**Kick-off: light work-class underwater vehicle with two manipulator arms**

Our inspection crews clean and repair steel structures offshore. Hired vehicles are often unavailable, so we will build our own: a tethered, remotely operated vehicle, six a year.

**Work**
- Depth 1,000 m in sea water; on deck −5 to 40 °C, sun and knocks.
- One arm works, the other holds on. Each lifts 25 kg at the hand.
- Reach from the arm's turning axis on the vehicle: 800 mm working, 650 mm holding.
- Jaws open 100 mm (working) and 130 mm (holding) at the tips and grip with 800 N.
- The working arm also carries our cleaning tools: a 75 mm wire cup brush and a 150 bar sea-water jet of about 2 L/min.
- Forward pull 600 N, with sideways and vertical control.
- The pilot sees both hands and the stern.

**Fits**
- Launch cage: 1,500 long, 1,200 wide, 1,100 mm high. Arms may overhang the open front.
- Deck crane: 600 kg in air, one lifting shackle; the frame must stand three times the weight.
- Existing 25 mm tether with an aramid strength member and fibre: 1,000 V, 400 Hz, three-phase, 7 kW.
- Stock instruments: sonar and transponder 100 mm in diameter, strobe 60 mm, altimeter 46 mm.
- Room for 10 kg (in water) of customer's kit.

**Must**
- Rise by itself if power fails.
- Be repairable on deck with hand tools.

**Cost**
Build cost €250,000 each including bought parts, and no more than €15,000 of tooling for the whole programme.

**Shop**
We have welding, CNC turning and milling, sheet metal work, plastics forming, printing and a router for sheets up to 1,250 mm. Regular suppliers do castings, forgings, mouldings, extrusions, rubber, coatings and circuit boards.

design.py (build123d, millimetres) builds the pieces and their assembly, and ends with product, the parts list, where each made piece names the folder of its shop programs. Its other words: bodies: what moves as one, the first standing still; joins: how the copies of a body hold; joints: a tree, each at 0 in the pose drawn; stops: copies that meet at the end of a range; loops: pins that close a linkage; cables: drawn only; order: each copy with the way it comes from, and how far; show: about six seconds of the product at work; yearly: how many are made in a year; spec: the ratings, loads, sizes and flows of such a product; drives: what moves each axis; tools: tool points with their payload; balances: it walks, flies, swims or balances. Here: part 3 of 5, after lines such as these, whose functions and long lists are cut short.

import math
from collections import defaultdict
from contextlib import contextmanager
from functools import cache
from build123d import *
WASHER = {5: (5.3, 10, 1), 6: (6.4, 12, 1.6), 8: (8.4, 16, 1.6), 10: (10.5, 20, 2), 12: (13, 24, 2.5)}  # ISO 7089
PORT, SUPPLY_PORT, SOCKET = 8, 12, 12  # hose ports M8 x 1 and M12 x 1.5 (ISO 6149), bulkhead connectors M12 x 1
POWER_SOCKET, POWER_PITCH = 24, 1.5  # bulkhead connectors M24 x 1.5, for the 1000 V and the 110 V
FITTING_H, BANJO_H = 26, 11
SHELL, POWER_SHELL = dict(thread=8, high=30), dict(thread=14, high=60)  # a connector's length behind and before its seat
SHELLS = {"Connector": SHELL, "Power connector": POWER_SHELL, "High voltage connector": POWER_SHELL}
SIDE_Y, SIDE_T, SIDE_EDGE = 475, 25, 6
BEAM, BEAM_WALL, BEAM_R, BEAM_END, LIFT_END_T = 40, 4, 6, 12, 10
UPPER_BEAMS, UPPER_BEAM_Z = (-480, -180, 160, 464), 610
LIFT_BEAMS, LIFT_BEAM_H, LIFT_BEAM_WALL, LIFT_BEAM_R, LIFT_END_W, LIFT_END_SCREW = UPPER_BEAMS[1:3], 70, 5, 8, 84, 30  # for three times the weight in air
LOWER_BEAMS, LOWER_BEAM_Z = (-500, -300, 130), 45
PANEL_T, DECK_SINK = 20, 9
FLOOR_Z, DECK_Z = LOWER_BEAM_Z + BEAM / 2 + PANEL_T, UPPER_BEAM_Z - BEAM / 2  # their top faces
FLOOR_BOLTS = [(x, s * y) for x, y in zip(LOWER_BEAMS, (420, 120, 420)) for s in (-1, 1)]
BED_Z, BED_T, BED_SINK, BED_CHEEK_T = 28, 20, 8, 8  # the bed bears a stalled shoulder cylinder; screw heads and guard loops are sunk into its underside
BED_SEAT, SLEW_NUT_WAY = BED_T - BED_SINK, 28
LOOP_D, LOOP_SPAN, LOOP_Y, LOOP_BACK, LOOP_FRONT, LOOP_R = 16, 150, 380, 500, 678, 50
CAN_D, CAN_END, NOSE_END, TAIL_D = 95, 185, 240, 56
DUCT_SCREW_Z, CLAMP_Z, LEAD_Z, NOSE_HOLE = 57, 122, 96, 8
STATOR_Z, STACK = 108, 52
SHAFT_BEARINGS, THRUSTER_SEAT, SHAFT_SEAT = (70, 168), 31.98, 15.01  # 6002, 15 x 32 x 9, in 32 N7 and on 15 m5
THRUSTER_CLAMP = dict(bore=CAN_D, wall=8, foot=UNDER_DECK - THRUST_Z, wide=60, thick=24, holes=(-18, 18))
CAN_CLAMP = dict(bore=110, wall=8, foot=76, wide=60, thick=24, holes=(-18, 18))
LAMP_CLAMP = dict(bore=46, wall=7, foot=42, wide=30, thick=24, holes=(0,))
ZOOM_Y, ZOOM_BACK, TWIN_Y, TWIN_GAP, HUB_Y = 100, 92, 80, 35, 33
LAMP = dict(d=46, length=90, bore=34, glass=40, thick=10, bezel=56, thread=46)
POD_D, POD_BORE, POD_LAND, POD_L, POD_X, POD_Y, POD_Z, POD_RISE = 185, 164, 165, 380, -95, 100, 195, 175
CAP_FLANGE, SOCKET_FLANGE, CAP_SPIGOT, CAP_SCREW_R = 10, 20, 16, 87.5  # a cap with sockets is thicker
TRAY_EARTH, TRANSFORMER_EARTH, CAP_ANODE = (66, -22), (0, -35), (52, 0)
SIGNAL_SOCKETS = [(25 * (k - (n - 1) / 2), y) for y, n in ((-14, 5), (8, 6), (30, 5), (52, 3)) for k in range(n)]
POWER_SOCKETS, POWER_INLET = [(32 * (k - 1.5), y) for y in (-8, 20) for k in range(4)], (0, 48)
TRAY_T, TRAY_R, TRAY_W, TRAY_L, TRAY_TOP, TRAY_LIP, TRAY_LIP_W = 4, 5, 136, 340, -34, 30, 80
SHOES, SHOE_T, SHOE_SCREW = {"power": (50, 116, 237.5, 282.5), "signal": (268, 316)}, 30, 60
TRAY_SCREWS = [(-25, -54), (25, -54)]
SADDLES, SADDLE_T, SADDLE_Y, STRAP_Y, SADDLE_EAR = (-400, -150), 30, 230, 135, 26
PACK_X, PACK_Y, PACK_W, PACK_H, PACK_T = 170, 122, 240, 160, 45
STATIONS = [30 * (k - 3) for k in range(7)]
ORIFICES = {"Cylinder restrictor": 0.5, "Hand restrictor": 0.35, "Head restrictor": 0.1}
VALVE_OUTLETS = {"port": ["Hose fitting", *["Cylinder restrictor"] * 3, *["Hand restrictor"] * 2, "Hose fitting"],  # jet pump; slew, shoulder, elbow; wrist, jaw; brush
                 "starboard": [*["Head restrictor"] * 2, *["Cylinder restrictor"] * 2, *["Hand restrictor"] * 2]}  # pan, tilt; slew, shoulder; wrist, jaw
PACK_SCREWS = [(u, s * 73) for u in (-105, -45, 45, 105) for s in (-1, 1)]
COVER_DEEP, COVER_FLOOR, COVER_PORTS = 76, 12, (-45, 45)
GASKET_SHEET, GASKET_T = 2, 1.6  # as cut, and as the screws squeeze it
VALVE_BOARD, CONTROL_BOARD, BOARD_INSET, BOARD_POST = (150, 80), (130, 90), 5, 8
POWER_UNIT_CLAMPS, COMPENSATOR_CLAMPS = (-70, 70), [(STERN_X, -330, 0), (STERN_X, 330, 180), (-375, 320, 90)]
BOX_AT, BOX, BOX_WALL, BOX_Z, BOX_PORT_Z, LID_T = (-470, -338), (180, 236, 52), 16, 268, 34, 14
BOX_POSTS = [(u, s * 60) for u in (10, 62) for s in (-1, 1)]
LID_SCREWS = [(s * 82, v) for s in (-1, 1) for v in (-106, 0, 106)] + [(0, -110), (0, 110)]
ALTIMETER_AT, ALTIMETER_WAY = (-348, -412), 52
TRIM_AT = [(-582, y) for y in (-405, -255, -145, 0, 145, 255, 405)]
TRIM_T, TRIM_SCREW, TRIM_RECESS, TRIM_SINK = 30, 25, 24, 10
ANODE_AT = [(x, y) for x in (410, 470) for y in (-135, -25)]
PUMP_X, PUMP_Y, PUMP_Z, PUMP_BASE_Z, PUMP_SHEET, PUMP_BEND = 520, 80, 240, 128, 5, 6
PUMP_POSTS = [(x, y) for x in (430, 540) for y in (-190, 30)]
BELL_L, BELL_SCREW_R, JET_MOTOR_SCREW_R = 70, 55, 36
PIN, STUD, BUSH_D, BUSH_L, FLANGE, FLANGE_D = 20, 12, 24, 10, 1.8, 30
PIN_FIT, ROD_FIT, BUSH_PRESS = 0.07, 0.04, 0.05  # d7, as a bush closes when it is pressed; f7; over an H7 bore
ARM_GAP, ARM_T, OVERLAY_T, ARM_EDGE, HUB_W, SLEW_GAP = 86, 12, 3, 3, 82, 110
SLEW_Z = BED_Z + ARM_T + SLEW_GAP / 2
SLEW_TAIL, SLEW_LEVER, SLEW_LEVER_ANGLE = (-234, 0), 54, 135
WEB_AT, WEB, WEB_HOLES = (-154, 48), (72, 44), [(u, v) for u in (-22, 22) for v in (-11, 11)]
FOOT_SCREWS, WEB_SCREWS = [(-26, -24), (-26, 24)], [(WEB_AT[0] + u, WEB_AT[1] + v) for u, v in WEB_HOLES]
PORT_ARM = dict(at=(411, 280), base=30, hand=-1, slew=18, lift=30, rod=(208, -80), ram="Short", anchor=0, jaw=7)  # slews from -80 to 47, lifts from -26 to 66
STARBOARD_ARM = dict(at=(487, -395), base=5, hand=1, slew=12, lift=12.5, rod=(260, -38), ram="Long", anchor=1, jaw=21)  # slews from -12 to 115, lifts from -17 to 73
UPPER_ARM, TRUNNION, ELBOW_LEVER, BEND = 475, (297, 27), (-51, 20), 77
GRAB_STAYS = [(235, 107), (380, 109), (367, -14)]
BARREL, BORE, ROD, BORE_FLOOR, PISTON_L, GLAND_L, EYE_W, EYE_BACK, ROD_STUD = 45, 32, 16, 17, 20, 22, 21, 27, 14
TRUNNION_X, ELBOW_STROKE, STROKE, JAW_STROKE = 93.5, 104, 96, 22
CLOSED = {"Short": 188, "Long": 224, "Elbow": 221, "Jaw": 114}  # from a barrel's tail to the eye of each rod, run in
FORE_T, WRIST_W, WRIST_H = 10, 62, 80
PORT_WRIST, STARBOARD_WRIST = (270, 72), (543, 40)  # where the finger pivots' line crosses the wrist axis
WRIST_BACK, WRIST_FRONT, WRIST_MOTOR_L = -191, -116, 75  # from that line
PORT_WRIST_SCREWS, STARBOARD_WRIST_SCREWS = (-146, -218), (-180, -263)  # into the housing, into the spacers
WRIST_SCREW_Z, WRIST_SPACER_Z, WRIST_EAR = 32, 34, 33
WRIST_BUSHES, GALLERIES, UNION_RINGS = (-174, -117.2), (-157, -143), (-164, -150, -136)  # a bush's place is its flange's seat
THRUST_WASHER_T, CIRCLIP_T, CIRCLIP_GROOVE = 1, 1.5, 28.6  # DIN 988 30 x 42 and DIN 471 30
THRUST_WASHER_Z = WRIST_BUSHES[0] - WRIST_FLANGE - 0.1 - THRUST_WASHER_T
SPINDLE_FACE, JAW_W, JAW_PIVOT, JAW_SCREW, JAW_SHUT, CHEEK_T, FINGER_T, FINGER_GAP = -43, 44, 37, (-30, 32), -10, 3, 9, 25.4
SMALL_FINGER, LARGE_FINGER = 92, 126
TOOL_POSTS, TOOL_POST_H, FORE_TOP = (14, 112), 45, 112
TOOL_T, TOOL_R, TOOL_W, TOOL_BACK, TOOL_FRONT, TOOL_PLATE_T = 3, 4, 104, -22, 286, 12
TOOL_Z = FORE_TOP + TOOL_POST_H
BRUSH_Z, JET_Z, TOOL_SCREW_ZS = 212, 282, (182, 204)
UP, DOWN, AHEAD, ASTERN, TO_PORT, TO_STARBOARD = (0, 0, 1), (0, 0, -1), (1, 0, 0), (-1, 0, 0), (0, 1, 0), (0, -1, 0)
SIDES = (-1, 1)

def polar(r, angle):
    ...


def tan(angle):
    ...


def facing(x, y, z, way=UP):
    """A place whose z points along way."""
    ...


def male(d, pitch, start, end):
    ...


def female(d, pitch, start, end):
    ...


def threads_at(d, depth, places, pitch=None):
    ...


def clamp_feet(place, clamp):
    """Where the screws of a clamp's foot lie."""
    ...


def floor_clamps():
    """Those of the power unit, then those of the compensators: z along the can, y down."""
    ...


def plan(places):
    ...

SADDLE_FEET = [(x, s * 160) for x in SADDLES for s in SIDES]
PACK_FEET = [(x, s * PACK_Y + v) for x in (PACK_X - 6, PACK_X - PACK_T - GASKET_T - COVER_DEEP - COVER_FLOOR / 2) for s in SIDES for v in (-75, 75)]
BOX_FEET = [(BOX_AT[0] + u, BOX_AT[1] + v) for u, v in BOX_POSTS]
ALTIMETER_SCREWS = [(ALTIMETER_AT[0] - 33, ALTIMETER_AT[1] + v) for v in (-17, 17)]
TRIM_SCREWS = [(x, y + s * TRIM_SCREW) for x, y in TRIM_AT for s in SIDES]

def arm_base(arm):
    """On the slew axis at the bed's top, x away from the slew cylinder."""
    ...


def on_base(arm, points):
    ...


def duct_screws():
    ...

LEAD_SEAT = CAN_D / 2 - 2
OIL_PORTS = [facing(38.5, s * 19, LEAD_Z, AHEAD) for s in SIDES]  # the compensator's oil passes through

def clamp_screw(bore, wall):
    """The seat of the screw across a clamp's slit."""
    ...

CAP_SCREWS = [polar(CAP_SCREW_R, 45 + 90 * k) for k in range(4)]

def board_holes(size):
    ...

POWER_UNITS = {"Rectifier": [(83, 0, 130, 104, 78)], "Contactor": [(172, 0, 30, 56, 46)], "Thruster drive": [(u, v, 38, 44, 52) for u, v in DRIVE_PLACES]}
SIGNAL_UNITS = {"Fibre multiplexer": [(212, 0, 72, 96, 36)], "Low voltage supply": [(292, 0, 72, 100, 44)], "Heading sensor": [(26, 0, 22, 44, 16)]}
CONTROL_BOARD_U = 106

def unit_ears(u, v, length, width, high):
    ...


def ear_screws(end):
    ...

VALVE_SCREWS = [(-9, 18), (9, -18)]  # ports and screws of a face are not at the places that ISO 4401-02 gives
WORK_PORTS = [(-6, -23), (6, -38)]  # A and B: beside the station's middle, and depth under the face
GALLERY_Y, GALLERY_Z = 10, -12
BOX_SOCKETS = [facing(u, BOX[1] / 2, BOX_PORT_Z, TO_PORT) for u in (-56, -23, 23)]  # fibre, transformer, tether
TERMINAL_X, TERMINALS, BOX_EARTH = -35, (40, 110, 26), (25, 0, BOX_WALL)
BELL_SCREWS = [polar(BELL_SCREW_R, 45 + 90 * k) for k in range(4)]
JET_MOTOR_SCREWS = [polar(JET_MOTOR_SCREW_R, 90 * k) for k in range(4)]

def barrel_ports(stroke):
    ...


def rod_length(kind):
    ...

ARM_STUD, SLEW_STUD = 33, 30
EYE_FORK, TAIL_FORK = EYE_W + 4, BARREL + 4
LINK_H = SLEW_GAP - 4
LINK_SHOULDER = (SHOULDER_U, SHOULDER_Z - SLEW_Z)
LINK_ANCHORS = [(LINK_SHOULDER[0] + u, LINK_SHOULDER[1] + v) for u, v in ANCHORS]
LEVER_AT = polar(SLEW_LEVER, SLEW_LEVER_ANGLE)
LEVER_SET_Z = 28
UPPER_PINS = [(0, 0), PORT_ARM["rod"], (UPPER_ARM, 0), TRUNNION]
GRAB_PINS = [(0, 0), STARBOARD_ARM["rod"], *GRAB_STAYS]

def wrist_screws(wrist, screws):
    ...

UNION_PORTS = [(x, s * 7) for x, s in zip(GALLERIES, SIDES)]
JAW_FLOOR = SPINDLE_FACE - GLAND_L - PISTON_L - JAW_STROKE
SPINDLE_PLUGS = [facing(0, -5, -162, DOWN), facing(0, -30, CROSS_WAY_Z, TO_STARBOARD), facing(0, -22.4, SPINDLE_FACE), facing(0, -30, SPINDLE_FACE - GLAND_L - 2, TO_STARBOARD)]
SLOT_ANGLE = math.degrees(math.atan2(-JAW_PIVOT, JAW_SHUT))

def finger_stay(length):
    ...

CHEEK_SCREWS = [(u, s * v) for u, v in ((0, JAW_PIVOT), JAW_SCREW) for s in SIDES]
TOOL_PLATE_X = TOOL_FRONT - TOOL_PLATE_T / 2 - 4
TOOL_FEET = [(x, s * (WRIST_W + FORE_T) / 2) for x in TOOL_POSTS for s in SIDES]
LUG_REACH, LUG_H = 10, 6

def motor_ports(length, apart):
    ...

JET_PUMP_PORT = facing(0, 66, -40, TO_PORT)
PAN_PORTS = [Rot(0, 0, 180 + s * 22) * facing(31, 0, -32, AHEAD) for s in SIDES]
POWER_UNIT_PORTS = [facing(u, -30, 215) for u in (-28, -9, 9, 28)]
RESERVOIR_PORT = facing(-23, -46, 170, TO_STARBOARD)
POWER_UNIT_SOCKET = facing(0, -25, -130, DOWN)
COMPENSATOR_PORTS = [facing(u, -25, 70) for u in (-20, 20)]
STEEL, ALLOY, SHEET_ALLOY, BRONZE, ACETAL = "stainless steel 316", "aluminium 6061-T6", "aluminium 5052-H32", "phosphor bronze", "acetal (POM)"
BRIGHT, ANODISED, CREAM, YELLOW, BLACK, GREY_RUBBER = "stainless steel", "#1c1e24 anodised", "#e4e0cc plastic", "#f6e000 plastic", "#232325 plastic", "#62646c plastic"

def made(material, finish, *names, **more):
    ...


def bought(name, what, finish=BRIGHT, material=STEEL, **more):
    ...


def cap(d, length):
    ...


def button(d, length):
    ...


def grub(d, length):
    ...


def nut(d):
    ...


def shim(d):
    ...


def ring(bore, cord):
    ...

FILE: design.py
for name, stroke in (("Cylinder", STROKE), ("Trunnion", ELBOW_STROKE)):
    mouth = BORE_FLOOR + PISTON_L + stroke + GLAND_L
    made(ALLOY, ANODISED, name + " barrel", threads=[female(36, 1.5, (mouth, 0, 0), (mouth - 13, 0, 0))])
for name in CLOSED:
    made(STEEL, BRIGHT, name + " rod", threads=[male(12, 1.75, -18, -3), male(12, 1.75, rod_length(name) + ROD_STUD, rod_length(name) + 2)])
made(BRONZE, "bronze", "Gland", threads=[male(36, 1.5, -12, -3)])
made(BRONZE, "bronze", "Piston", threads=[female(12, 1.75, 0, PISTON_L - 3)])
made(STEEL, BRIGHT, "Rod eye", "Crosshead", threads=[female(12, 1.75, (-EYE_BACK, 0, 0), (ROD_STUD - EYE_BACK, 0, 0))])
for name, gap, stud in (("Arm pin", ARM_GAP, ARM_STUD), ("Pivot pin", ARM_GAP, ARM_STUD), ("Slew pin", SLEW_GAP, SLEW_STUD)):
    made(STEEL, BRIGHT, name, threads=[male(STUD, 1.75, s * (gap / 2 + stud), s * (gap / 2 + 11)) for s in SIDES])
made(STEEL, BRIGHT, "Trunnion pin", threads=[male(STUD, 1.75, ARM_STUD, 11)])
made(ALLOY, ANODISED, "Jaw spindle", threads=[female(36, 1.5, SPINDLE_FACE, SPINDLE_FACE - 12)])
made(STEEL, BRIGHT, "Tool post", threads=[male(5, 0.8, -8, -1.5)])
made(ALLOY, ANODISED, "Tool plate", threads=[female(16, 1.5, (0, JET_Z, TOOL_PLATE_T / 2), (0, JET_Z, -TOOL_PLATE_T / 2))])
made(ALLOY, ANODISED, "Jet nozzle", threads=[male(16, 1.5, -12, -3)])
made("phenolic laminate", "#5a3d28 plastic", "Wrist bush")

PU, DARK = dict(finish="#2f6fb0 plastic", material="TPU"), dict(finish="#1e1f23 paint", material=ALLOY)
bought("Top insert", "bonded insert M4, 8 x 24", threads=[female(4, 0.7, 0, -12)])
bought("Long float stud", "ROD M10x530")
bought("Short float stud", "ROD M10x420")
bought("Eye nut", "lifting eye nut DIN 582 M10", threads=[female(10, 1.5, 0, 13)])
bought("Side insert", "bonded insert M8, 16 x 40", threads=[female(8, 1.25, 0, -22)])
bought("Fender insert", "bonded insert M6, 12 x 36", threads=[female(6, 1, 0, -18)])
bought("Drive pin", "ISO2338 4x30")
bought("Crosshead pin", "ISO2338 10x40")
for which in ("inner", "outer"):
    bought(f"Bearing 6002 {which} ring", "BEARING 6002")
bought("Clamp screw", "socket cap screw M8 x 40 with captive washer (ISO 10644) and nylon patch", threads=[male(8, 1.25, -10, WASHER[8][2] - 40)])
bought("Earth lug", "angled ring terminal M6 for 2.5 mm2, with toothed lock washer", "zinc steel", "copper")
bought("Bonded seal", "bonded seal M8, 8.7 x 14 x 1, stainless steel and NBR")
bought("Circlip", "circlip DIN 471 30 x 1.5")
bought("Thrust washer", "shim washer DIN 988 30 x 42 x 1")
bought("Rotary seal cap", "rotary seal ring (Glyd type) 30 x 25.1 x 2.2, carbon-filled PTFE, pressed out by an O-ring, 300 bar", "#3a3a3c plastic", "PTFE", flexible=True)
bought("Shaft seal", "rotary lip seal 15 x 30 x 7, NBR", "black rubber", "rubber NBR")
bought("Rod seal", "U-cup rod seal 16 x 22 x 4, polyurethane", **PU)
bought("Wiper", "rod wiper seal 16 x 22 x 4, polyurethane", **PU)
bought("Piston seal", "piston seal 32 x 26 x 4, polyurethane", **PU)
bought("Guide band", "split guide band 32 x 29 x 4, PTFE and bronze", "#3b8f8a plastic", "PTFE", flexible=True)
bought("Hose fitting", "hose end 1/8 inch, M8 x 1, with bonded seal", threads=[male(PORT, 1, 0, -6)])
for name, what in zip(ORIFICES, ("orifice 0.5, 1.1 L/min", "orifice 0.35, 0.5 L/min", "multi-stage orifice, 0.04 L/min")):
    bought(name, f"restrictor hose end 1/8 inch, M8 x 1, with bonded seal and screen, {what} at 70 bar", threads=[male(PORT, 1, 0, -6)])
bought("Banjo fitting", "banjo hose end 1/8 inch, M8 x 1, with bonded seals", threads=[male(PORT, 1, 0, -6)])
bought("Supply fitting", "hose end 1/4 inch, M12 x 1.5, with bonded seal", threads=[male(SUPPLY_PORT, 1.5, 0, -9)])
bought("Gallery plug", "sealing plug DIN 906 M12 x 1.5", threads=[male(SUPPLY_PORT, 1.5, 0, -9)])
bought("Port plug", "sealing plug DIN 906 M8 x 1", threads=[male(PORT, 1, 0, -6)])
bought("Oil way plug", "sealing screw M5 x 4 with thread sealant, 210 bar", threads=[male(5, 0.8, 0, -4)])
bought("Jet orifice", "water jet orifice M6 with seal, bore 0.6, 2.2 L/min at 150 bar", threads=[male(6, 1, 0, -7)])
bought("Connector", "keyed subsea bulkhead connector M12 x 1 with moulded plug, 300 V, 12 A, 300 bar", "#b8242a plastic", "rubber CR", grams=45, threads=[male(SOCKET, 1, 0, -SHELL["thread"])])

for name, what in (("Power connector", "key A, 4 pins, 600 V, 50 A a pin"), ("High voltage connector", "key B, 4 pins, 1500 V, 10 A a pin")):
    bought(name, f"subsea bulkhead connector M24 x 1.5 with face seal and moulded plug, {what}, 300 bar", "#b8242a plastic", "rubber CR", grams=220,
           threads=[male(POWER_SOCKET, POWER_PITCH, 0, -POWER_SHELL["thread"])])
bought("Depth sensor", "pressure sensor 160 bar, 0.1 %, 4 to 20 mA, M12 x 1", grams=60, threads=[male(SOCKET, 1, 0, -8)])
THRUSTER_MOTOR = "frameless brushless motor 80 x 52 with Hall sensors, 150 V 900 W, 4 N m at 1800 rpm"
bought("Thruster stator", THRUSTER_MOTOR, "copper", "steel DC01", grams=1250)
bought("Thruster rotor", THRUSTER_MOTOR, "blackened steel", "steel DC01", grams=600)
bought("Lamp glass", "toughened borosilicate window 40 x 10", "clear", "glass", grams=28)
bought("Zoom camera glass", "toughened borosilicate window 76 x 19", "clear", "glass", grams=192)
bought("LED engine", "dimmable LED module with reflector and thermal pad, 24 V 30 W, 4000 lm", "white plastic", ALLOY, grams=110)
bought("Mono camera module", "low-light monochrome camera module 24 V 2 W", **DARK, grams=70)
bought("Zoom camera module", "colour zoom camera block 24 V 6 W", **DARK, grams=420)
PAN, TILTER = (f"hydraulic vane actuator with potentiometer and inner stops, {what}, 25 N m at 140 bar" for what in ("flanged, 140 degrees", "cartridge, 120 degrees"))
bought("Pan actuator case", PAN, grams=950, threads=threads_at(PORT, 7, PAN_PORTS, 1))
bought("Pan actuator shaft", PAN, grams=150)
bought("Tilt actuator case", TILTER, grams=700)
bought("Tilt actuator shaft", TILTER, grams=160)
WRIST_MOTOR, BRUSH_MOTOR, JET_MOTOR = "orbital hydraulic motor 20 cm3, 38 N m at 140 bar", "orbital hydraulic motor 8 cm3, 12 N m at 140 bar", "axial piston hydraulic motor 4 cm3, 8 N m at 140 bar"
bought("Wrist motor case", WRIST_MOTOR, **DARK, grams=950, threads=threads_at(PORT, 8, motor_ports(WRIST_MOTOR_L, 12), 1))
bought("Wrist motor shaft", WRIST_MOTOR, grams=80)
bought("Brush motor case", BRUSH_MOTOR, **DARK, grams=850, threads=threads_at(PORT, 8, motor_ports(96, 11), 1) + threads_at(5, 10, [Pos(s * 18, 0) for s in SIDES]))
bought("Brush motor shaft", BRUSH_MOTOR, grams=75, threads=[male(12, 1.75, 50, 63)])
bought("Cup brush", "stainless wire cup brush 75, M12", grams=280, threads=[female(12, 1.75, 0, 14)])
bought("Jet motor case", JET_MOTOR, **DARK, grams=4200, threads=threads_at(PORT, 8, motor_ports(190, 16), 1))
bought("Jet motor shaft", JET_MOTOR, grams=90)
JET_PUMP = "sea-water piston pump with strainer, 2.5 cm3, 150 bar"
bought("Jet pump case", JET_PUMP, **DARK, grams=6500, threads=threads_at(8, 16, [Pos(*p) for p in BELL_SCREWS]) + threads_at(PORT, 8, [JET_PUMP_PORT * Pos(0, 0, -1)], 1))
bought("Jet pump shaft", JET_PUMP, grams=90)
bought("Hydraulic power unit", "oil-filled brushless power unit with drive, gear pump, filter and relief valve, 150 V 1.3 kW, 4 L/min at 140 bar", **DARK, grams=11000,
       threads=threads_at(PORT, 8, [*POWER_UNIT_PORTS, RESERVOIR_PORT], 1) + threads_at(SOCKET, 9, [POWER_UNIT_SOCKET], 1))
bought("Compensator", "rolling-diaphragm oil compensator 1.3 L, 0.5 bar", "#3a3b40 plastic", ACETAL, grams=2300, threads=threads_at(PORT, 8, COMPENSATOR_PORTS, 1))
bought("Solenoid valve", "NG3 4/3 solenoid valve with pilot-operated checks and O-rings, 24 V 12 W, 210 bar", "blackened steel", "steel C45", grams=480)
bought("Transformer", "potted three-phase toroidal transformer 1000 V to 110 V, 400 Hz, 8 kVA", "black plastic", "copper", grams=25000)
bought("Rectifier", "three-phase rectifier with bus capacitors, soft start and fuse 63 A, 110 V AC to 150 V DC, 50 A", "aluminium", ALLOY, grams=2200)
bought("Contactor", "DC contactor 250 V 80 A, coil 24 V with diode", "black plastic", "PBT-GF30", grams=190)
bought("Thruster drive", "brushless motor drive 150 V 10 A, RS485, enable input", "#3868a8 paint", ALLOY, grams=140)
bought("Low voltage supply", "isolating converter 150 V to 24 V DC, 500 W", "aluminium", ALLOY, grams=750)
bought("Fibre multiplexer", "fibre-optic multiplexer, 3 video and 4 serial channels, 24 V 8 W", "#3868a8 paint", ALLOY, grams=320)
bought("Heading sensor", "compass with pitch and roll sensors, 0.5 degrees, 5 V", "black plastic", "ABS", grams=30)
bought("Terminal block", "tether terminal block with three fuses 8 A, earth terminal and fibre splice tray, 1000 V", "#8d9096 plastic", "PA6-GF30", grams=160)
bought("Board post", "hexagon spacer M3 x 8, male and female", "brass", "brass C360", threads=[male(3, 0.5, 0, -5), female(3, 0.5, BOARD_POST, 2)])
bought("Altimeter", "echo-sounding altimeter 0.7 to 50 m, 24 V 2 W", grams=1050)
bought("Sonar", "scanning sonar 325/675 kHz, 24 V 6 W", "#2d55a5 plastic", "TPU", grams=1900)
bought("Transponder", "acoustic positioning transponder with its own battery", "#34362c plastic", "TPU", grams=1400)
bought("Strobe", "xenon recovery flasher with its own battery", "#d8dcd8 plastic", "PC", grams=520)
bought("Trim weight", "coated lead trim weight 2 kg", "#55585e paint", "lead", grams=2000)

# ---------------------------------------------------------------- building it up
PLACES, BODIES = defaultdict(list), defaultdict(list, frame=[])
JOINS, JOINTS, LOOPS, STOPS, DRIVES, TOOLS, CABLES, FLOWS, ENDS = [], [], [], [], [], [], [], [], {}
STEPS, CARRIER = [[]], ["frame"]
LEAD, WIRE, HOSE, BLUE_HOSE, GREY_LEAD, TETHER = "black rubber", "grey plastic", "#26272c plastic", "#27508f plastic", "#8b8d88 plastic", "#e3dc2a plastic"
EARTH = "#7fb530 plastic"
LAY_BEND = 5  # diameters
FLAT, ALONG = facing(0, 0, 0, TO_STARBOARD), facing(0, 0, 0, AHEAD)


def point(place, *at):
    return [round(v, 4) for v in (place * Pos(*at)).position]


def heading(place, way=UP):
    return [round(v, 6) + 0.0 for v in (place * Pos(*way)).position - place.position]


def put(kind, *places, way=UP, far=60, body=None, also=False, join=None, **how):
    """Fits copies of a piece, each coming from its own direction way; also: in the same step as the one before. join: (copy, kind of join)."""
    names = []
    for place in places:
        PLACES[kind].append(place)
        name, step = f"{kind}-{len(PLACES[kind])}", how or {"from": heading(place, way), "travel": far}
        BODIES[body or CARRIER[-1]].append(name)
        if also or names and STEPS[-1][-1].get("from", 0) == step.get("from"):
            STEPS[-1][-1]["put"].append(name)
        else:
            STEPS[-1].append({"put": [name], **step} if STEPS[-1] else {"put": [name]})
        if join:
            JOINS.append([name, *join])
        names.append(name)
    return names[0] if len(names) == 1 else names


@contextmanager
def group(name, place=Pos(), way=UP, far=100, body=None):
    """What is built aside, and then brought from way."""
    STEPS.append([])
    CARRIER.append(body or CARRIER[-1])
    yield
    CARRIER.pop()
    steps = STEPS.pop()
    first = not STEPS[-1]
    STEPS[-1] += [{"group": name, "steps": steps}, {"put": ["@" + name]} if first else {"put": ["@" + name], "from": heading(place, way), "travel": far}]


def joint(name, on, moves, place, travel=None, kind="hinge"):
    JOINTS.append({"name": name, "type": kind, "on": on, "moves": moves, "at": point(place), "axis": heading(place), **({"range": [round(v, 2) for v in travel]} if travel else {})})


def drive(name, fixed, moving, rated, peak, speed, brake=True):  # no axis has a friction brake: the valves' pilot-operated checks lock the oil in
    DRIVES.append({"joint": name, "by": [fixed, moving], "rated": rated, "peak": peak, "speed": speed, "brake": brake})


def flow(of, bar, bore, place, inlet, outlet):
    FLOWS.append({"of": of, "bar": bar, "bore": bore, "in": point(place, *inlet), "out": point(place, *outlet)})


def lay(d, finish, start, end, *corners):
    """A cable or hose between two (body, place) ends, which it leaves along z. It is bent round each corner: a point of the frame or a (body, point);
    at a corner whose body is None it hangs free."""
    corners = [c if len(c) == 2 else ("frame", c) for c in corners]
    line = [start[1].position, *[Vector(p) for _, p in corners], end[1].position]
    row = lambda body, at, way: [body, [round(v, 2) for v in at], [round(v, 4) + 0.0 for v in way]]
    through = [row(start[0], line[0], heading(start[1]))]
    for k, (body, _) in enumerate(corners, 1):
        before, after = line[k] - line[k - 1], line[k + 1] - line[k]
        reach = min(LAY_BEND * d * tan(before.get_angle(after) / 2) + d, before.length * (0.48 if k > 1 else 0.9), after.length * (0.48 if k < len(corners) else 0.9))
        if body:
            through += [row(body, line[k] + leg.normalized() * s * reach, leg.normalized()) for s, leg in zip(SIDES, (before, after))]
    CABLES.append({"d": d, "finish": finish, "through": through + [row(end[0], line[-1], heading(end[1], DOWN))]})


def lock_nuts(d, *places):
    put(shim(d), *places)
    put(nut(d), *[p * Pos(0, 0, WASHER[d][2]) for p in places])


def on_washers(screw, d, *places, sunk=False, far=90):
    """Screws on washers: places are the faces under the washers or, if sunk, under the heads."""
    seats = [p * Pos(0, 0, -WASHER[d][2] * sunk) for p in places]
    put(shim(d), *seats)
    put(screw, *[p * Pos(0, 0, WASHER[d][2]) for p in seats], far=far)


def fittings(name, *places, kind="Hose fitting"):
    put(kind, *places, far=30)
    ENDS.setdefault(name, []).extend((CARRIER[-1], p * Pos(0, 0, FITTING_H)) for p in places)


def banjos(name, *places):
    """Their hoses leave along x."""
    put("Banjo fitting", *places, far=25)
    ENDS[name] = [(CARRIER[-1], p * facing(7, 0, BANJO_H, AHEAD)) for p in places]


def connectors(name, *places, kind="Connector"):
    put(kind, *places, far=30)
    ENDS.setdefault(name, []).extend((CARRIER[-1], p * Pos(0, 0, SHELLS[kind]["high"])) for p in places)


def anodes(*places):
    put("Anode", *places)
    put(cap(8, 16), *[p * Pos(0, 0, 8) for p in places])


def bearing(size, place, outer_body, inner_body, way=UP, far=40):
    outer = put(f"Bearing {size} outer ring", place, body=outer_body, way=way, far=far)
    return outer, put(f"Bearing {size} inner ring", place, body=inner_body, also=True)


def fit_unit(kind, place, size, screw=8):
    put(kind, place)
    put(cap(4, screw), *[place * Pos(u, v, 3) for u, v in unit_ears(0, 0, *size)])


def fit_board(kind, place, size):
    put("Board post", *[place * Pos(*p) for p in board_holes(size)])
    put(kind, place * Pos(0, 0, BOARD_POST))
    put(cap(3, 6), *[place * Pos(*p, BOARD_POST + 1.6) for p in board_holes(size)])


def close_clamp(ring_copy, held, place, bore, wall):
    put(cap(6, 20), place * clamp_screw(bore, wall), far=25)
    JOINS.append([ring_copy, held, "clamp"])


def build_optic(name, place, module, optic=LAMP, kind="Lamp", far=150):
    mouth = place * Pos(0, 0, optic["length"])
    with group(name, place, far=far):
        body = put(kind + " body", place)
        put(module, place * Pos(0, 0, 12), far=optic["length"], join=(body, "glue"))  # heat-conducting silicone
        put(kind + " glass", mouth)
        put(ring(optic["glass"], 2), mouth * Pos(0, 0, 0.8))
        put(kind + " bezel", mouth)
    connectors(name, place * facing(0, 0, 0, DOWN))
    lay(3, WIRE, (CARRIER[-1], place * Pos(0, 0, 8)), (CARRIER[-1], place * facing(0, 0, 20, DOWN)))
    return body


def build_twin(name, place, back, modules):
    cradle = put("Twin cradle", place)
    for s, module in zip(SIDES, modules):
        at = place * Pos(s * TWIN_GAP, 0)
        body = build_optic(f"{name} {'ab'[s > 0]}", at * Pos(0, 0, -back), module)
        close_clamp(cradle, body, at * Rot(0, 90 - 90 * s, 0), LAMP["d"], 7)


def build_clamped_lamp(name, place, module):
    with group(name + " in its clamp", place, TO_STARBOARD):
        ring_copy = put("Lamp clamp", place)
        close_clamp(ring_copy, build_optic(name, place * Pos(0, 0, -30), module), place, LAMP_CLAMP["bore"], LAMP_CLAMP["wall"])


def build_thruster(name, place, turn, hand):
    at, spinning = place * Rot(0, 0, turn), name + " shaft"
    with group(name, at):
        housing = put("Thruster housing", at)
        put("Shaft seal", at * Pos(0, 0, 24), way=DOWN, join=(housing, "press"))
        wound = put("Thruster stator", at * Pos(0, 0, STATOR_Z), far=110, join=(housing, "glue"))
        with group(spinning, at, far=240, body=spinning):
            shaft = put("Thruster shaft", at)
            magnets = put("Thruster rotor", at * Pos(0, 0, STATOR_Z), far=90, join=(shaft, "press"))
            rings = [bearing(6002, at * Pos(0, 0, z), "frame", spinning, way, 130) for z, way in zip(SHAFT_BEARINGS, (DOWN, UP))]
        with group(name + " nose", at):
            nose = put("Thruster nose", at)
            put(ring(84, 2), at * Pos(0, 0, 180.9), way=DOWN)
        JOINS.extend([[inner, shaft, "press"] for outer, inner in rings] + [[outer, seat, "press"] for (outer, inner), seat in zip(rings, (housing, nose))])
        put("Drive pin", at * facing(-15, 0, 14, AHEAD), body=spinning, join=(shaft, "press"))
        put("Duct", at, way=DOWN, far=120)
        put(cap(4, 12), *[at * p * Pos(0, 0, 34) for p in duct_screws()], far=20)
        put(f"{hand} propeller", at, way=DOWN, body=spinning, far=80)
        CARRIER.append(spinning)
        lock_nuts(10, at * facing(0, 0, -16, DOWN))
        CARRIER.pop()
    seat = place * Pos(0, 0, CLAMP_Z)
    close_clamp(put("Thruster clamp", seat, far=150), housing, seat, CAN_D, THRUSTER_CLAMP["wall"])
    ports = sorted((at * p for p in OIL_PORTS), key=lambda p: (round(p.position.X), p.position.Z))
    if "bow" in name:
        put("Port plug", ports.pop())  # the last of each row is bled here
    fittings(name + " oil", *ports)
    connectors(name, at * facing(LEAD_SEAT, 0, LEAD_Z, AHEAD))
    lay(2, WIRE, ("frame", at * facing(LEAD_SEAT - 8, 0, LEAD_Z, ASTERN)), ("frame", at * facing(31, 0, STATOR_Z - 6, DOWN)))
    joint(name, "frame", spinning, at)
    drive(name, wound, magnets, 4, 5.5, 10800, brake=False)  # the peak is that of the drive's 10 A


def build_ram(name, floor, stroke, out, rod_kind, fixed):
    """Rod, gland and piston in a bore whose floor is at floor, run out by out."""
    mouth, piston_at = floor * Pos(0, 0, PISTON_L + stroke + GLAND_L), floor * Pos(0, 0, out)
    rod_copy = put(rod_kind, piston_at * Pos(0, 0, PISTON_L))
    with group(name + " gland", floor, far=stroke + 80, body=fixed):
        gland = put("Gland", mouth)
        put("Rod seal", mouth * Pos(0, 0, -14), in_place="opened")
        put("Wiper", mouth * Pos(0, 0, 1), join=(gland, "press"))
        put(ring(29, 2), mouth * Pos(0, 0, -18.9), way=DOWN)
    put(ring(9, 1.8), piston_at * Pos(0, 0, PISTON_L - 1.5), in_place="opened")
    with group(name + " piston", floor, DOWN):
        piston = put("Piston", piston_at)
        put("Piston seal", piston_at * Pos(0, 0, 8), in_place="opened")
        put("Guide band", piston_at * Pos(0, 0, 2), in_place="opened")
    return rod_copy, piston, gland


def bushes(host, place, width, way=TO_PORT):
    for s in SIDES:
        put("Bush", place * facing(*[s * width / 2 * v for v in way], tuple(s * v for v in way)), far=20, join=(host, "press"))


def build_cylinder(name, on, pushes, tail, eye, ports, kind, way=ASTERN):
    """Between the points tail and eye, with its ports toward ports."""
    span, (pivot, stroke) = (Vector(eye) - Vector(tail)).length, (TRUNNION_X, ELBOW_STROKE) if kind == "Elbow" else (0, STROKE)
    pin = Plane(tail, x_dir=Vector(eye) - Vector(tail), z_dir=Vector(ports)).location
    at, out = pin * Pos(-pivot, 0), span + pivot - CLOSED[kind]
    case, ram = name + " barrel", name + " rod"
    with group(name + " cylinder", at, way, far=120, body=case):
        barrel_copy = put("Trunnion barrel" if pivot else "Cylinder barrel", at)
        bushes(barrel_copy, pin, HUB_W if pivot else BARREL)
        with group(ram, at, AHEAD, far=stroke + 80, body=ram):
            rod_copy, piston, gland = build_ram(name, at * facing(BORE_FLOOR, 0, 0, AHEAD), stroke, out, kind + " rod", case)
            with group(name + " eye", at, AHEAD):
                bushes(put("Rod eye", pin * Pos(span, 0) * FLAT), pin * Pos(span, 0), EYE_W)
        seats = [at * Pos(x, 0, BARREL / 2) for x in barrel_ports(stroke)]
        if on == "frame":
            fittings(name, *seats)
        else:
            banjos(name, *[seat * Rot(0, 0, turn) for seat, turn in zip(seats, (180, 180) if pivot else (0, 180))])
    joint(name + " swing", on, case, pin * FLAT)
    # The whole stroke, at whose ends the piston stops. Not all of it is free in every pose: both arms meet the jet pump inboard, and frame or float
    # at the corners of their ranges; below level the port arm meets guard loop or bed unless it is slewed inboard. The pilot keeps them clear
    joint(name + " stroke", case, ram, at * ALONG, (-out, stroke - out), "slide")
    STOPS.extend([{"joint": name + " stroke", "at": round(v, 2), "between": [piston, other]} for v, other in ((-out, barrel_copy), (stroke - out, gland))])
    LOOPS.append({"between": [ram, pushes], "at": list(eye), "axis": heading(pin, TO_PORT)})
    drive(name + " stroke", barrel_copy, rod_copy, 8400, 9600, 20)  # pulling, at 140 bar and at the relief valve's 160; it pushes a third harder


def square_to(tail, eye, axis):
    return tuple(Vector(axis).cross(Vector(eye) - Vector(tail)).normalized())


def build_wrist(side, on, line, arm, size):
    """line: the link's axes at the finger pivots."""
    at, wrist, jaw = line * ALONG, side + " wrist", side + " jaw"
    pin_x = JAW_SHUT + arm["jaw"]
    opened = math.degrees(math.atan(pin_x / JAW_PIVOT) - math.atan(JAW_SHUT / JAW_PIVOT))
    housing = put("Wrist housing", at)
    for z, way in zip(WRIST_BUSHES, (DOWN, UP)):
        put("Wrist bush", at * facing(0, 0, z, way), far=40, join=(housing, "press"))
    with group(wrist, at, far=100, body=wrist):
        spindle = put("Jaw spindle", at)
        put("Oil way plug", *[at * p for p in SPINDLE_PLUGS])
        for z in UNION_RINGS[::-1]:
            put(ring(25, 1.8), at * Pos(0, 0, z), in_place="opened")
            put("Rotary seal cap", at * Pos(0, 0, z), in_place="opened")
        with group(jaw, at, far=110, body=jaw):
            rod_copy, piston, gland = build_ram(jaw, at * Pos(0, 0, JAW_FLOOR), JAW_STROKE, arm["jaw"], "Jaw rod", wrist)
            crosshead = put("Crosshead", line * Pos(pin_x, 0) * FLAT, way=AHEAD)
    put("Thrust washer", at * Pos(0, 0, THRUST_WASHER_Z), body=wrist, way=DOWN, far=30)
    put("Circlip", at * Pos(0, 0, THRUST_WASHER_Z - CIRCLIP_T), body=wrist, way=DOWN, far=30, join=(spindle, "snap"))
    motor = at * Pos(0, 0, WRIST_BACK)
    case = put("Wrist motor case", motor, way=DOWN)
    shaft = put("Wrist motor shaft", motor, body=wrist, also=True)
    put(cap(6, 16), *[motor * facing(0, s * WRIST_EAR, -8, DOWN) for s in SIDES])
    fittings(wrist, *[motor * p for p in motor_ports(WRIST_MOTOR_L, 12)])
    banjos(jaw, *[at * Plane((u, WRIST_H / 2, z), x_dir=DOWN, z_dir=TO_PORT).location for z, u in UNION_PORTS])
    for (z, u), room in zip(UNION_PORTS, ((0, -BORE / 2 - 1, SPINDLE_FACE - GLAND_L - 2), (0, 5, JAW_FLOOR - 1))):
        flow("oil", 140, 2, at, (u, WRIST_H / 2 - 9, z), room)

    single, double = (line * Rot(turn, 0, 0) * Pos(0, 0, JAW_PIVOT) * Rot(0, -opened, 0) * FLAT for turn in (0, 180))
    upper, lower, apart = side + " single finger", side + " double finger", (FINGER_GAP + FINGER_T) / 2
    put(size + " finger", single, body=upper, way=AHEAD)
    put("Crosshead pin", line * facing(pin_x, -20, 0, TO_PORT), body=jaw, join=(crosshead, "press"))
    stay = double * Pos(*finger_stay(SMALL_FINGER if size == "Small" else LARGE_FINGER))
    put(size + " finger", double * Pos(0, 0, -apart), body=lower, way=DOWN)
    put("Finger stay", stay * Pos(0, 0, -FINGER_GAP / 2), body=lower)
    put(size + " finger", double * Pos(0, 0, apart), body=lower)
    put(button(6, 20), *[stay * facing(0, 0, s * (apart + FINGER_T / 2), (0, 0, s)) for s in SIDES], body=lower)
    put("Finger pivot", *[p * Pos(0, 0, -JAW_W / 2) for p in (single, double)], body=wrist)
    put("Finger collar", *[single * facing(0, 0, s * (FINGER_T / 2 + 0.1), (0, 0, s)) for s in SIDES], body=wrist)
    for s in SIDES:
        put(size + " jaw cheek", line * Pos(0, -s * (JAW_W + CHEEK_T) / 2) * FLAT, way=(0, 0, s), body=wrist)
        put(button(6, 20), *[line * facing(u, -s * (JAW_W / 2 + CHEEK_T), v, (0, -s, 0)) for u, v in CHEEK_SCREWS], body=wrist)
    joint(wrist, on, wrist, at)
    joint(jaw, wrist, jaw, at, (-arm["jaw"], JAW_STROKE - arm["jaw"]), "slide")
    STOPS.extend([{"joint": jaw, "at": v, "between": [piston, other]} for v, other in ((-arm["jaw"], spindle), (JAW_STROKE - arm["jaw"], gland))])
    for body, place in ((upper, single), (lower, double)):
        joint(body, wrist, body, place)
        LOOPS.append({"between": [body, jaw], "type": "slot", "at": point(line, pin_x, 0, 0), "axis": heading(line, TO_PORT), "along": heading(place, (*polar(1, SLOT_ANGLE), 0))})
    drive(wrist, case, shaft, 38, 45, 120)
    drive(jaw, spindle, rod_copy, 8400, 9600, 12)
    return housing


def build_base(side, arm):
    """Slew base, slew link and both of their cylinders. Returns the axes of the upper arm."""
    base, hand, link = arm_base(arm), arm["hand"], side + " slew link"
    at = Pos(*arm["at"], SLEW_Z) * Rot(0, 0, arm["slew"])
    upper = at * Pos(LINK_SHOULDER[0], 0, LINK_SHOULDER[1]) * Rot(0, -arm["lift"], 0)
    plate = lambda z: base * Pos(0, 0, z + ARM_T / 2) * Rot(90 - 90 * hand, 0, 0)
    pins = [p * Pos(0, 0, SLEW_Z - BED_Z) for p in on_base(arm, ((0, 0), SLEW_TAIL))]
    put("Slew plate", plate(0))
    put("Slew pin", *pins)
    lock_nuts(12, *[p * facing(0, 0, -SLEW_GAP / 2 - ARM_T, DOWN) for p in pins])
    put("Long sleeve", pins[1] * Pos(0, 0, -SLEW_GAP / 2), far=160)
    lever = at * Pos(LEVER_AT[0], -hand * LEVER_AT[1])
    with group(link, far=170, body=link):
        link_copy = put("Slew link", at)
        bushes(link_copy, at, LINK_H, UP)
        bushes(link_copy, at * Pos(LINK_SHOULDER[0], 0, LINK_SHOULDER[1]), HUB_W)
        tail, eye = point(pins[1]), point(lever)
        build_cylinder(side + " slew", "frame", link, tail, eye, square_to(tail, eye, (0, 0, hand)), "Short")
        put("Cylinder pin", lever, far=110)
        put(grub(5, 6), lever * facing(-(PIN - PIN_FIT) / 2 - 6, 0, LEVER_SET_Z, ASTERN), far=20)
    put("Long sleeve", pins[1] * Pos(0, 0, TAIL_FORK / 2), far=80)
    put("Slew web", on_base(arm, [WEB_AT])[0] * Pos(0, 0, SLEW_Z - BED_Z), far=130)
    put("Slew plate", plate(ARM_T + SLEW_GAP), way=(0, 0, hand))
    put(cap(10, 30), *[p * Pos(0, 0, 2 * ARM_T + SLEW_GAP) for p in on_base(arm, WEB_SCREWS)])
    lock_nuts(12, *[p * Pos(0, 0, SLEW_GAP / 2 + ARM_T) for p in pins])
    u, v = LINK_ANCHORS[arm["anchor"]]
    anchor = at * Pos(u, 0, v)
    tail, eye = point(anchor), point(upper, arm["rod"][0], 0, arm["rod"][1])
    build_cylinder(side + " shoulder", link, side + " upper arm", tail, eye, square_to(tail, eye, heading(at, TO_STARBOARD)), arm["ram"], AHEAD)
    put("Cylinder pin", anchor * FLAT, far=100, body=link)
    put(grub(5, 6), anchor * facing(0, HUB_W / 2 - 8, -(PIN - PIN_FIT) / 2 - 6, DOWN), far=20, body=link)
    joint(side + " slew", "frame", link, at)  # the stroke turns it through 127 degrees
    joint(side + " shoulder", link, side + " upper arm", upper * FLAT)  # through 90 degrees or a little more
    CARRIER.append(side + " upper arm")
    for kind, (x, z) in (("Pivot pin", (0, 0)), ("Arm pin", arm["rod"])):
        put(kind, upper * Pos(x, 0, z) * FLAT, far=140)
    put("Long sleeve", *[upper * facing(arm["rod"][0], s * EYE_FORK / 2, arm["rod"][1], (0, s, 0)) for s in SIDES], far=80)
    return upper


def close_arm(upper, s, plate, overlay, pins):
    put(plate, upper * Pos(0, s * (ARM_GAP + ARM_T) / 2) * FLAT, way=(0, 0, -s))
    put(overlay, upper * Pos(0, s * (ARM_GAP / 2 + ARM_T + OVERLAY_T / 2)) * FLAT, way=(0, 0, -s))
    lock_nuts(12, *[upper * facing(x, s * (ARM_GAP / 2 + ARM_T + OVERLAY_T), z, (0, s, 0)) for x, z in pins])


def build_tool(fore):
    put("Tool post", *[fore * Pos(*p, FORE_TOP) for p in TOOL_FEET])
    with group("brush and jet", fore):
        put("Tool channel", fore * Pos(0, 0, TOOL_Z))
        plate, motor = fore * facing(TOOL_PLATE_X, 0, 0, AHEAD), fore * facing(TOOL_PLATE_X - TOOL_PLATE_T / 2, 0, BRUSH_Z, AHEAD)
        with group("tool plate", fore):
            put("Tool plate", plate)
            case = put("Brush motor case", motor, way=DOWN, far=90)
            shaft = put("Brush motor shaft", motor, body="brush", also=True)
            put(cap(5, 20), *[motor * Pos(s * 18, 0, TOOL_PLATE_T) for s in SIDES])
            put("Cup brush", motor * Pos(0, 0, 50), body="brush")
            fittings("brush", *[motor * p for p in motor_ports(96, 11)])
            put("Jet nozzle", plate * Pos(0, JET_Z, TOOL_PLATE_T / 2))
            put("Jet orifice", plate * Pos(0, JET_Z, TOOL_PLATE_T / 2 + 68))
            flow("water", 150, 3, plate, (0, JET_Z, 2), (0, JET_Z, TOOL_PLATE_T / 2 + 58))
            fittings("nozzle", plate * facing(0, JET_Z, -TOOL_PLATE_T / 2, DOWN))
        put(button(6, 12), *[fore * facing(TOOL_PLATE_X, s * TOOL_W / 2, z, (0, s, 0)) for s in SIDES for z in TOOL_SCREW_ZS])
    put(button(6, 12), *[fore * Pos(*p, TOOL_Z + TOOL_T) for p in TOOL_FEET])
    joint("brush", "port forearm", "brush", motor)
    drive("brush", case, shaft, 12, 14, 2700, brake=False)


def build_port_arm():
    upper = build_base("port", PORT_ARM)
    fore = upper * Pos(UPPER_ARM, 0) * Rot(0, BEND, 0)
    trunnion, lever = upper * Pos(TRUNNION[0], 0, TRUNNION[1]), fore * Pos(ELBOW_LEVER[0], 0, ELBOW_LEVER[1])
    screws = wrist_screws(PORT_WRIST, PORT_WRIST_SCREWS)
    with group("port elbow", upper, TO_STARBOARD, body="port forearm"):
        with group("port hand"):
            build_wrist("port", "port forearm", fore * Pos(PORT_WRIST[0], 0, PORT_WRIST[1]), PORT_ARM, "Small")
        for s in (1, -1):
            with group(f"forearm plate {'ab'[s > 0]}", fore, (0, s, 0)):
                plate = put("Forearm plate", fore * Pos(0, s * (WRIST_W + FORE_T) / 2) * FLAT)
                put("Bush", fore * facing(0, s * HUB_W / 2, 0, (0, s, 0)), join=(plate, "press"))
            if s > 0:
                put("Wrist spacer", *[fore * facing(x, WRIST_W / 2, z, TO_STARBOARD) for x, z in screws[2:]])
            put(button(6, 20), *[fore * facing(x, s * HUB_W / 2, z, (0, s, 0)) for x, z in screws])
            if s > 0:
                put("Cylinder pin", lever * FLAT)
                put("Short sleeve", lever * facing(0, WRIST_W / 2, 0, TO_STARBOARD), far=90)
                tail, eye = point(trunnion), point(lever)
                build_cylinder("port elbow", "port upper arm", "port forearm", tail, eye, square_to(tail, eye, heading(upper, TO_STARBOARD)), "Elbow", TO_STARBOARD)
                put("Short sleeve", lever * facing(0, -EYE_FORK / 2, 0, TO_STARBOARD))
        put(grub(5, 6), lever * facing(-(PIN - PIN_FIT) / 2 - 6, -(WRIST_W + FORE_T) / 2, 0, ASTERN), far=20)
        build_tool(fore)
        put("Pivot pin", fore * FLAT, far=140, body="port upper arm")
        put("Trunnion pin", *[trunnion * facing(0, s * ARM_GAP / 2, 0, (0, s, 0)) for s in SIDES], body="port upper arm")
    elbow = STEPS[-1][-2:]
    del STEPS[-1][-2:]
    close_arm(upper, 1, "Upper arm plate", "Upper arm truss", UPPER_PINS[:2])
    STEPS[-1] += elbow
    lock_nuts(12, *[upper * facing(x, ARM_GAP / 2 + ARM_T + OVERLAY_T, z, TO_PORT) for x, z in UPPER_PINS[2:]])
    close_arm(upper, -1, "Upper arm plate", "Upper arm truss", UPPER_PINS)
    CARRIER.pop()
    joint("port elbow", "port upper arm", "port forearm", fore * facing(0, 0, 0, TO_PORT))  # the stroke bends it from straight to 144 degrees
    TOOLS.append({"on": "Small finger-1", "at": point(fore, PORT_WRIST[0] + SMALL_FINGER - 25, 0, PORT_WRIST[1] + 20), "payload_kg": 25})
    return upper, fore


def build_starboard_arm():
    upper = build_base("starboard", STARBOARD_ARM)
    line, outside = upper * Pos(STARBOARD_WRIST[0], 0, STARBOARD_WRIST[1]), ARM_GAP / 2 + ARM_T + OVERLAY_T
    screws = wrist_screws(STARBOARD_WRIST, STARBOARD_WRIST_SCREWS)
    close_arm(upper, 1, "Grab arm plate", "Grab arm overlay", GRAB_PINS[:2])
    put("Arm pin", *[upper * Pos(x, 0, z) * FLAT for x, z in GRAB_STAYS])
    lock_nuts(12, *[upper * facing(x, outside, z, TO_PORT) for x, z in GRAB_STAYS])
    put("Wrist packer", line * Pos(0, (WRIST_W + ARM_T) / 2) * FLAT, far=120)
    with group("starboard hand", upper, TO_STARBOARD, far=130):
        build_wrist("starboard", "starboard upper arm", line, STARBOARD_ARM, "Large")
    put("Wrist spacer", *[upper * facing(x, WRIST_W / 2, z, TO_STARBOARD) for x, z in screws[2:]], far=120)
    put(button(6, 35), *[upper * facing(x, outside, z, TO_PORT) for x, z in screws])
    put("Wrist packer", line * Pos(0, -(WRIST_W + ARM_T) / 2) * FLAT)
    close_arm(upper, -1, "Grab arm plate", "Grab arm overlay", GRAB_PINS)
    put(button(6, 35), *[upper * facing(x, -outside, z, TO_STARBOARD) for x, z in screws])
    CARRIER.pop()
    TOOLS.append({"on": "Large finger-1", "at": point(line, LARGE_FINGER - 50, 0, 45), "payload_kg": 25})
    return upper


def build_beam(x, z):
    tube_copy = put("Beam tube", Pos(x, 0, z))
    put("Beam end", *[facing(x, s * (SIDE_Y - BEAM_END), z, (0, s, 0)) for s in SIDES], join=(tube_copy, "weld"))  # TIG
    return tube_copy


def build_lift_beam(x):
    tube_copy = put("Lift beam tube", Pos(x, 0, DECK_Z + LIFT_BEAM_H / 2))
    for s in SIDES:
        put("Lift beam end", Pos(x, s * (SIDE_Y - LIFT_END_T / 2), UPPER_BEAM_Z) * FLAT, way=(0, 0, -s), join=(tube_copy, "weld"))
    return tube_copy


def bolt_beams(bolts, z, way, high=BEAM, length=75):
    heads = [facing(*p, z, way) for p in bolts]
    on_washers(cap(8, length), 8, *heads, far=length + 15)
    put(nut(8), *[p * facing(0, 0, -PANEL_T - high, DOWN) for p in heads])


def earth_screw(seat):
    """Returns the end of its lug."""
    put("Earth lug", seat)
    put(cap(6, 10), seat * Pos(0, 0, WASHER[6][2]))
    return "frame", seat * Pos(LUG_REACH, 0, LUG_H)


def earth(end, at, socket, shell):
    """A cap's own earth screw, and the wire to it from the socket that brings the supply."""
    lug = earth_screw(end * facing(*at, -CAP_SPIGOT, DOWN) * Rot(0, 0, -90))
    lay(2.5, EARTH, ("frame", end * facing(*socket, SOCKET_FLANGE - shell["thread"], DOWN)), lug, point(end, *socket, -CAP_SPIGOT - LUG_H - 8), point(lug[1], 0, 0, 8))


def build_pod(name, y, sockets, units, inlet=None):
    at = facing(POD_X, y, POD_Z, AHEAD)
    with group(name + " housing", far=200):
        tube_copy = put("Pod tube", at)
        for end, kind, flange in ((at * facing(0, 0, -POD_L, DOWN), "Blind cap", CAP_FLANGE), (at, name.capitalize() + " cap", SOCKET_FLANGE)):
            with group(kind + " of " + name, end, far=POD_L):
                put(kind, end)
                put(ring(160, 3), end * Pos(0, 0, -8), way=DOWN)
                if end is at:
                    earth(at, TRAY_EARTH, inlet or sockets[0], POWER_SHELL if inlet else SHELL)
                    tray_at = at * Plane((0, TRAY_TOP, -CAP_SPIGOT), x_dir=DOWN, z_dir=TO_PORT).location
                    put(name.capitalize() + " tray", tray_at, way=AHEAD)
                    put(cap(6, 12), *[at * facing(u, v, -CAP_SPIGOT - TRAY_T, DOWN) for u, v in TRAY_SCREWS], far=20)
                    put("Tray shoe", *[tray_at * facing(u, 0, -TRAY_T, AHEAD) for u in SHOES[name]], way=TO_STARBOARD)
                    put(cap(4, 12), *[tray_at * Pos(u, s * SHOE_SCREW) for u in SHOES[name] for s in SIDES])
                    for unit, places in units.items():
                        for u, v, *size in places:
                            fit_unit(unit, tray_at * Pos(u, v), size)
                    places = [at * Pos(*p, flange) for p in sockets]
                    ENDS[name + " tray"] = tray_at
                    if name == "signal":
                        fit_board("Controller board", tray_at * Pos(CONTROL_BOARD_U, 0), CONTROL_BOARD)
                        ENDS["depth sensor"] = ("frame", places[2] * facing(0, 0, -8, DOWN))
                        put("Depth sensor", places.pop(2))
                    connectors(name, *places)
                    if inlet:
                        connectors(name + " inlet", at * Pos(*inlet, flange), kind="Power connector")
            put(cap(4, flange + 10), *[end * Pos(*p, flange) for p in CAP_SCREWS])
    return tube_copy

def build_transformer():
    at = facing(POD_X, 0, POD_Z + POD_RISE, AHEAD)
    with group("transformer housing", far=200):
        tube_copy = put("Pod tube", at)
        put("Transformer", at * Pos(0, 0, -POD_L / 2), far=POD_L)  # it lies close in the tube, and the sea cools it
        for end, name, kind in ((at * facing(0, 0, -POD_L, DOWN), "primary", "High voltage connector"), (at, "secondary", "Power connector")):
            with group(name + " cap", end):
                put("Transformer cap", end)
                put(ring(160, 3), end * Pos(0, 0, -8), way=DOWN)
                earth(end, TRANSFORMER_EARTH, (0, 0), POWER_SHELL)
                connectors(name, end * Pos(0, 0, SOCKET_FLANGE), kind=kind)
                anodes(end * Pos(*CAP_ANODE, SOCKET_FLANGE))  # the earth cores bond the other two housings to them
            put(cap(4, SOCKET_FLANGE + 10), *[end * Pos(*p, SOCKET_FLANGE) for p in CAP_SCREWS])
    return tube_copy


def build_valve_pack(side, s):
    at = Pos(PACK_X - PACK_T, s * PACK_Y, FLOOR_Z + PACK_H / 2) * Rot(0, -90, 0) * Rot(0, 0, -90)
    with group(side + " valve pack", far=200):
        put("Manifold", at)
        put("Solenoid valve", *[at * Pos(u, 0) for u in STATIONS])
        put(cap(3, 40), *[at * Pos(u + a, b, 34) for u in STATIONS for a, b in VALVE_SCREWS])
        put("Pack gasket", at * Pos(0, 0, GASKET_T / 2))
        cover = at * Pos(0, 0, GASKET_T)
        with group(side + " pack cover", at):
            put("Pack cover", cover)
            fit_board("Valve driver board", cover * Pos(0, 0, COVER_DEEP) * Rot(0, 180, 0), VALVE_BOARD)
            connectors(side + " pack", cover * facing(0, PACK_H / 2, COVER_DEEP - 22, TO_PORT))
            oil = [cover * facing(u, PACK_H / 2, COVER_DEEP - 22, TO_PORT) for u in COVER_PORTS]
            if s < 0:
                put("Port plug", oil.pop())  # both packs are bled here
            fittings(side + " pack oil", *oil)
        put(cap(5, 55), *[at * facing(*p, -PACK_T, DOWN) for p in PACK_SCREWS])
        gallery = lambda e: [at * facing(e * PACK_W / 2, k * GALLERY_Y, GALLERY_Z, (e, 0, 0)) for k in SIDES]
        put("Gallery plug", *gallery(s))
        fittings(side + " supply", *gallery(-s), kind="Supply fitting")
        for k in SIDES:
            flow("oil", 140, 4, at, (-s * (PACK_W / 2 - 12), k * GALLERY_Y, GALLERY_Z), (s * STATIONS[-1], k * GALLERY_Y, -2))
        ports = [at * facing(u + beside, PACK_H / 2, depth, TO_PORT) for u in STATIONS[::-s] for beside, depth in WORK_PORTS]
        if s < 0:
            put("Port plug", *ports[:2])  # a spare tool function
            ports = ports[2:]
        for k, kind in enumerate(VALVE_OUTLETS[side]):
            fittings(side + " ports", *ports[2 * k:2 * k + 2], kind=kind)
    ENDS[side + " pack inside"] = at


def build_floor():
    put("Floor", Pos(0, 0, FLOOR_Z))
    for x in LOWER_BEAMS:
        with group(f"lower beam at {x}", way=DOWN):
            build_beam(x, LOWER_BEAM_Z)
    bolt_beams(FLOOR_BOLTS, FLOOR_Z, UP)
    under = lambda places: [facing(*p, FLOOR_Z - PANEL_T, DOWN) for p in places]
    for layer in (0, TRIM_T):  # under the stern, where they balance the arms; up to 15 kg in water are taken off for as much payload
        put("Trim weight", *[p * Pos(0, 0, layer) for p in under(TRIM_AT)])
    put(cap(6, 70), *[p * Pos(0, 0, 2 * TRIM_T - TRIM_SINK) for p in under(TRIM_SCREWS)], far=90)
    saddles = [facing(x, 0, POD_Z, AHEAD) for x in SADDLES]
    put("Pod saddle", *saddles, way=TO_PORT)
    on_washers(cap(8, 40), 8, *under(SADDLE_FEET))
    tubes = [build_pod("power", -POD_Y, POWER_SOCKETS, POWER_UNITS, POWER_INLET), build_pod("signal", POD_Y, SIGNAL_SOCKETS, SIGNAL_UNITS)]
    yokes = put("Pod yoke", *saddles, way=TO_PORT, far=120)
    put("Clamp screw", *[p * screw for p in saddles for screw in ear_screws(SADDLE_Y)])
    for side, s in (("starboard", -1), ("port", 1)):
        build_valve_pack(side, s)
    on_washers(cap(6, 30), 6, *under(PACK_FEET))
    seats = floor_clamps()
    with group("power unit", far=250):
        at = seats[0] * Pos(0, 0, -POWER_UNIT_CLAMPS[0])
        unit = put("Hydraulic power unit", at)
        for seat in seats[1::-1]:
            close_clamp(put("Can clamp", seat, way=DOWN, far=250), unit, seat, CAN_CLAMP["bore"], CAN_CLAMP["wall"])
        banjos("power unit", *[at * p * Rot(0, 0, -90) for p in POWER_UNIT_PORTS])
        fittings("reservoir", at * RESERVOIR_PORT)
        connectors("power unit lead", at * POWER_UNIT_SOCKET)
    for k, seat in enumerate(seats[2:], 1):
        with group(f"compensator {k}", far=250):
            can = put("Compensator", seat)
            close_clamp(put("Can clamp", seat, far=120), can, seat, CAN_CLAMP["bore"], CAN_CLAMP["wall"])
            ports = [seat * p * Rot(0, 0, -90) for p in COMPENSATOR_PORTS]
            if k == 1:
                put("Port plug", ports.pop())  # to fill and bleed
            banjos(f"compensator {k}", *ports)
    on_washers(cap(8, 35), 8, *under(plan(f for p in seats for f in clamp_feet(p, CAN_CLAMP))))
    top = build_transformer()
    straps = put("Transformer strap", *[p * Pos(0, POD_RISE) for p in saddles], way=TO_PORT, far=120)
    put("Clamp screw", *[p * Pos(0, POD_RISE) * screw for p in saddles for screw in ear_screws(STRAP_Y)])
    JOINS.extend([[yoke, tube_copy, "clamp"] for yoke in yokes for tube_copy in tubes] + [[strap, top, "clamp"] for strap in straps])
    with group("altimeter", far=200):
        at = Pos(*ALTIMETER_AT, FLOOR_Z)
        block = put("Altimeter block", at)
        put("Altimeter", at, far=100, join=(block, "clamp"))
        put(cap(6, 45), at * facing(33, -30, 22, TO_STARBOARD))
        ENDS["altimeter"] = [("frame", at * Pos(0, 0, 168))]
    put(cap(6, 60), *[Pos(*p, FLOOR_Z + 44) for p in ALTIMETER_SCREWS], far=70)
    put("Box post", *[Pos(*p, FLOOR_Z) for p in BOX_FEET])
    on_washers(cap(8, 35), 8, *under(BOX_FEET))
    at = Pos(*BOX_AT, BOX_Z)
    put("Junction box", at)
    put("Bonded seal", *[at * Pos(*p, BOX_WALL) for p in BOX_POSTS])
    put(cap(8, 30), *[at * Pos(*p, BOX_WALL + 1) for p in BOX_POSTS])
    fit_unit("Terminal block", at * Pos(TERMINAL_X, 0, BOX_WALL), TERMINALS, 12)
    lug = earth_screw(at * Pos(*BOX_EARTH) * Rot(0, 0, 180))
    lay(2.5, EARTH, ("frame", at * facing(TERMINAL_X + TERMINALS[0] / 2, 0, BOX_WALL + LUG_H + 10, AHEAD)), lug, point(lug[1], 0, 0, 10))
    connectors("box", at * BOX_SOCKETS[0])
    connectors("box", *[at * p for p in BOX_SOCKETS[1:]], kind="High voltage connector")
    banjos("box oil", at * Plane((-BOX[0] / 2, 50, BOX_PORT_Z), x_dir=DOWN, z_dir=ASTERN).location)
    put("Box gasket", at * Pos(0, 0, BOX[2] + GASKET_T / 2))
    put("Box lid", at * Pos(0, 0, BOX[2] + GASKET_T))
    on_washers(cap(5, 30), 5, *[at * Pos(*p, BOX[2] + GASKET_T + LID_T) for p in LID_SCREWS])


def build_jet_pump():
    at = facing(PUMP_X, PUMP_Y, PUMP_Z, TO_STARBOARD)
    put("Pump post", *[Pos(*p, BED_Z) for p in PUMP_POSTS])
    put(cap(8, 25), *[facing(*p, BED_Z - BED_SEAT, DOWN) for p in PUMP_POSTS])
    put("Pump bracket", Pos(PUMP_X, PUMP_Y, PUMP_BASE_Z - PUMP_SHEET))
    put(cap(8, 20), *[Pos(*p, PUMP_BASE_Z) for p in PUMP_POSTS])
    put("Jet pump case", at, way=DOWN)
    put("Jet pump shaft", at, body="jet pump", also=True)
    bell, motor = at * Pos(0, 0, PUMP_SHEET), at * Pos(0, 0, PUMP_SHEET + BELL_L) * Rot(0, 180, 0)
    put("Bell housing", bell)
    put(cap(8, 30), *[bell * Pos(*p, 12) for p in BELL_SCREWS])
    with group("jet motor", at):
        case = put("Jet motor case", motor)
        shaft = put("Jet motor shaft", motor, body="jet pump", also=True)
        put("Pump coupling", at * Pos(0, 0, 19), way=DOWN, body="jet pump")
        put(grub(6, 10), at * facing(0, 17, 53, TO_PORT), body="jet pump")
        fittings("jet motor", *[motor * p for p in motor_ports(190, 16)])
    for u, v in JET_MOTOR_SCREWS:
        put(cap(6, 20), motor * facing(u, v, -8, DOWN), path=[heading(motor, (0, 0, -22)), heading(motor, (u, v, 0))])
    put(grub(6, 10), at * facing(0, 17, 29, TO_PORT), body="jet pump")
    banjos("jet pump", at * JET_PUMP_PORT * Pos(0, 0, -1) * Rot(0, 0, 90))
    joint("jet pump", "frame", "jet pump", at)
    drive("jet pump", case, shaft, 8, 9, 5400, brake=False)


def build_bed():
    bed = put("Arm bed", Pos(0, 0, BED_Z))
    for s in SIDES:
        put("Bed cheek", Pos(0, s * (SIDE_Y - BED_CHEEK_T / 2)) * FLAT, way=(0, 0, -s), join=(bed, "weld"))
        put("Guard loop", Pos(0, s * LOOP_Y, BED_Z - BED_SEAT - LOOP_D / 2), way=DOWN, join=(bed, "weld"))
    anodes(*[Pos(*p, BED_Z) for p in ANODE_AT])
    build_jet_pump()
    frames = {}
    for side, arm, build in (("port", PORT_ARM, build_port_arm), ("starboard", STARBOARD_ARM, build_starboard_arm)):
        with group(side + " arm", far=200):
            frames[side] = build()
        for length, screws in ((25, FOOT_SCREWS), (45, WEB_SCREWS)):
            on_washers(cap(10, length), 10, *[p * facing(0, 0, -BED_SEAT, DOWN) for p in on_base(arm, screws)], far=60)
    return frames
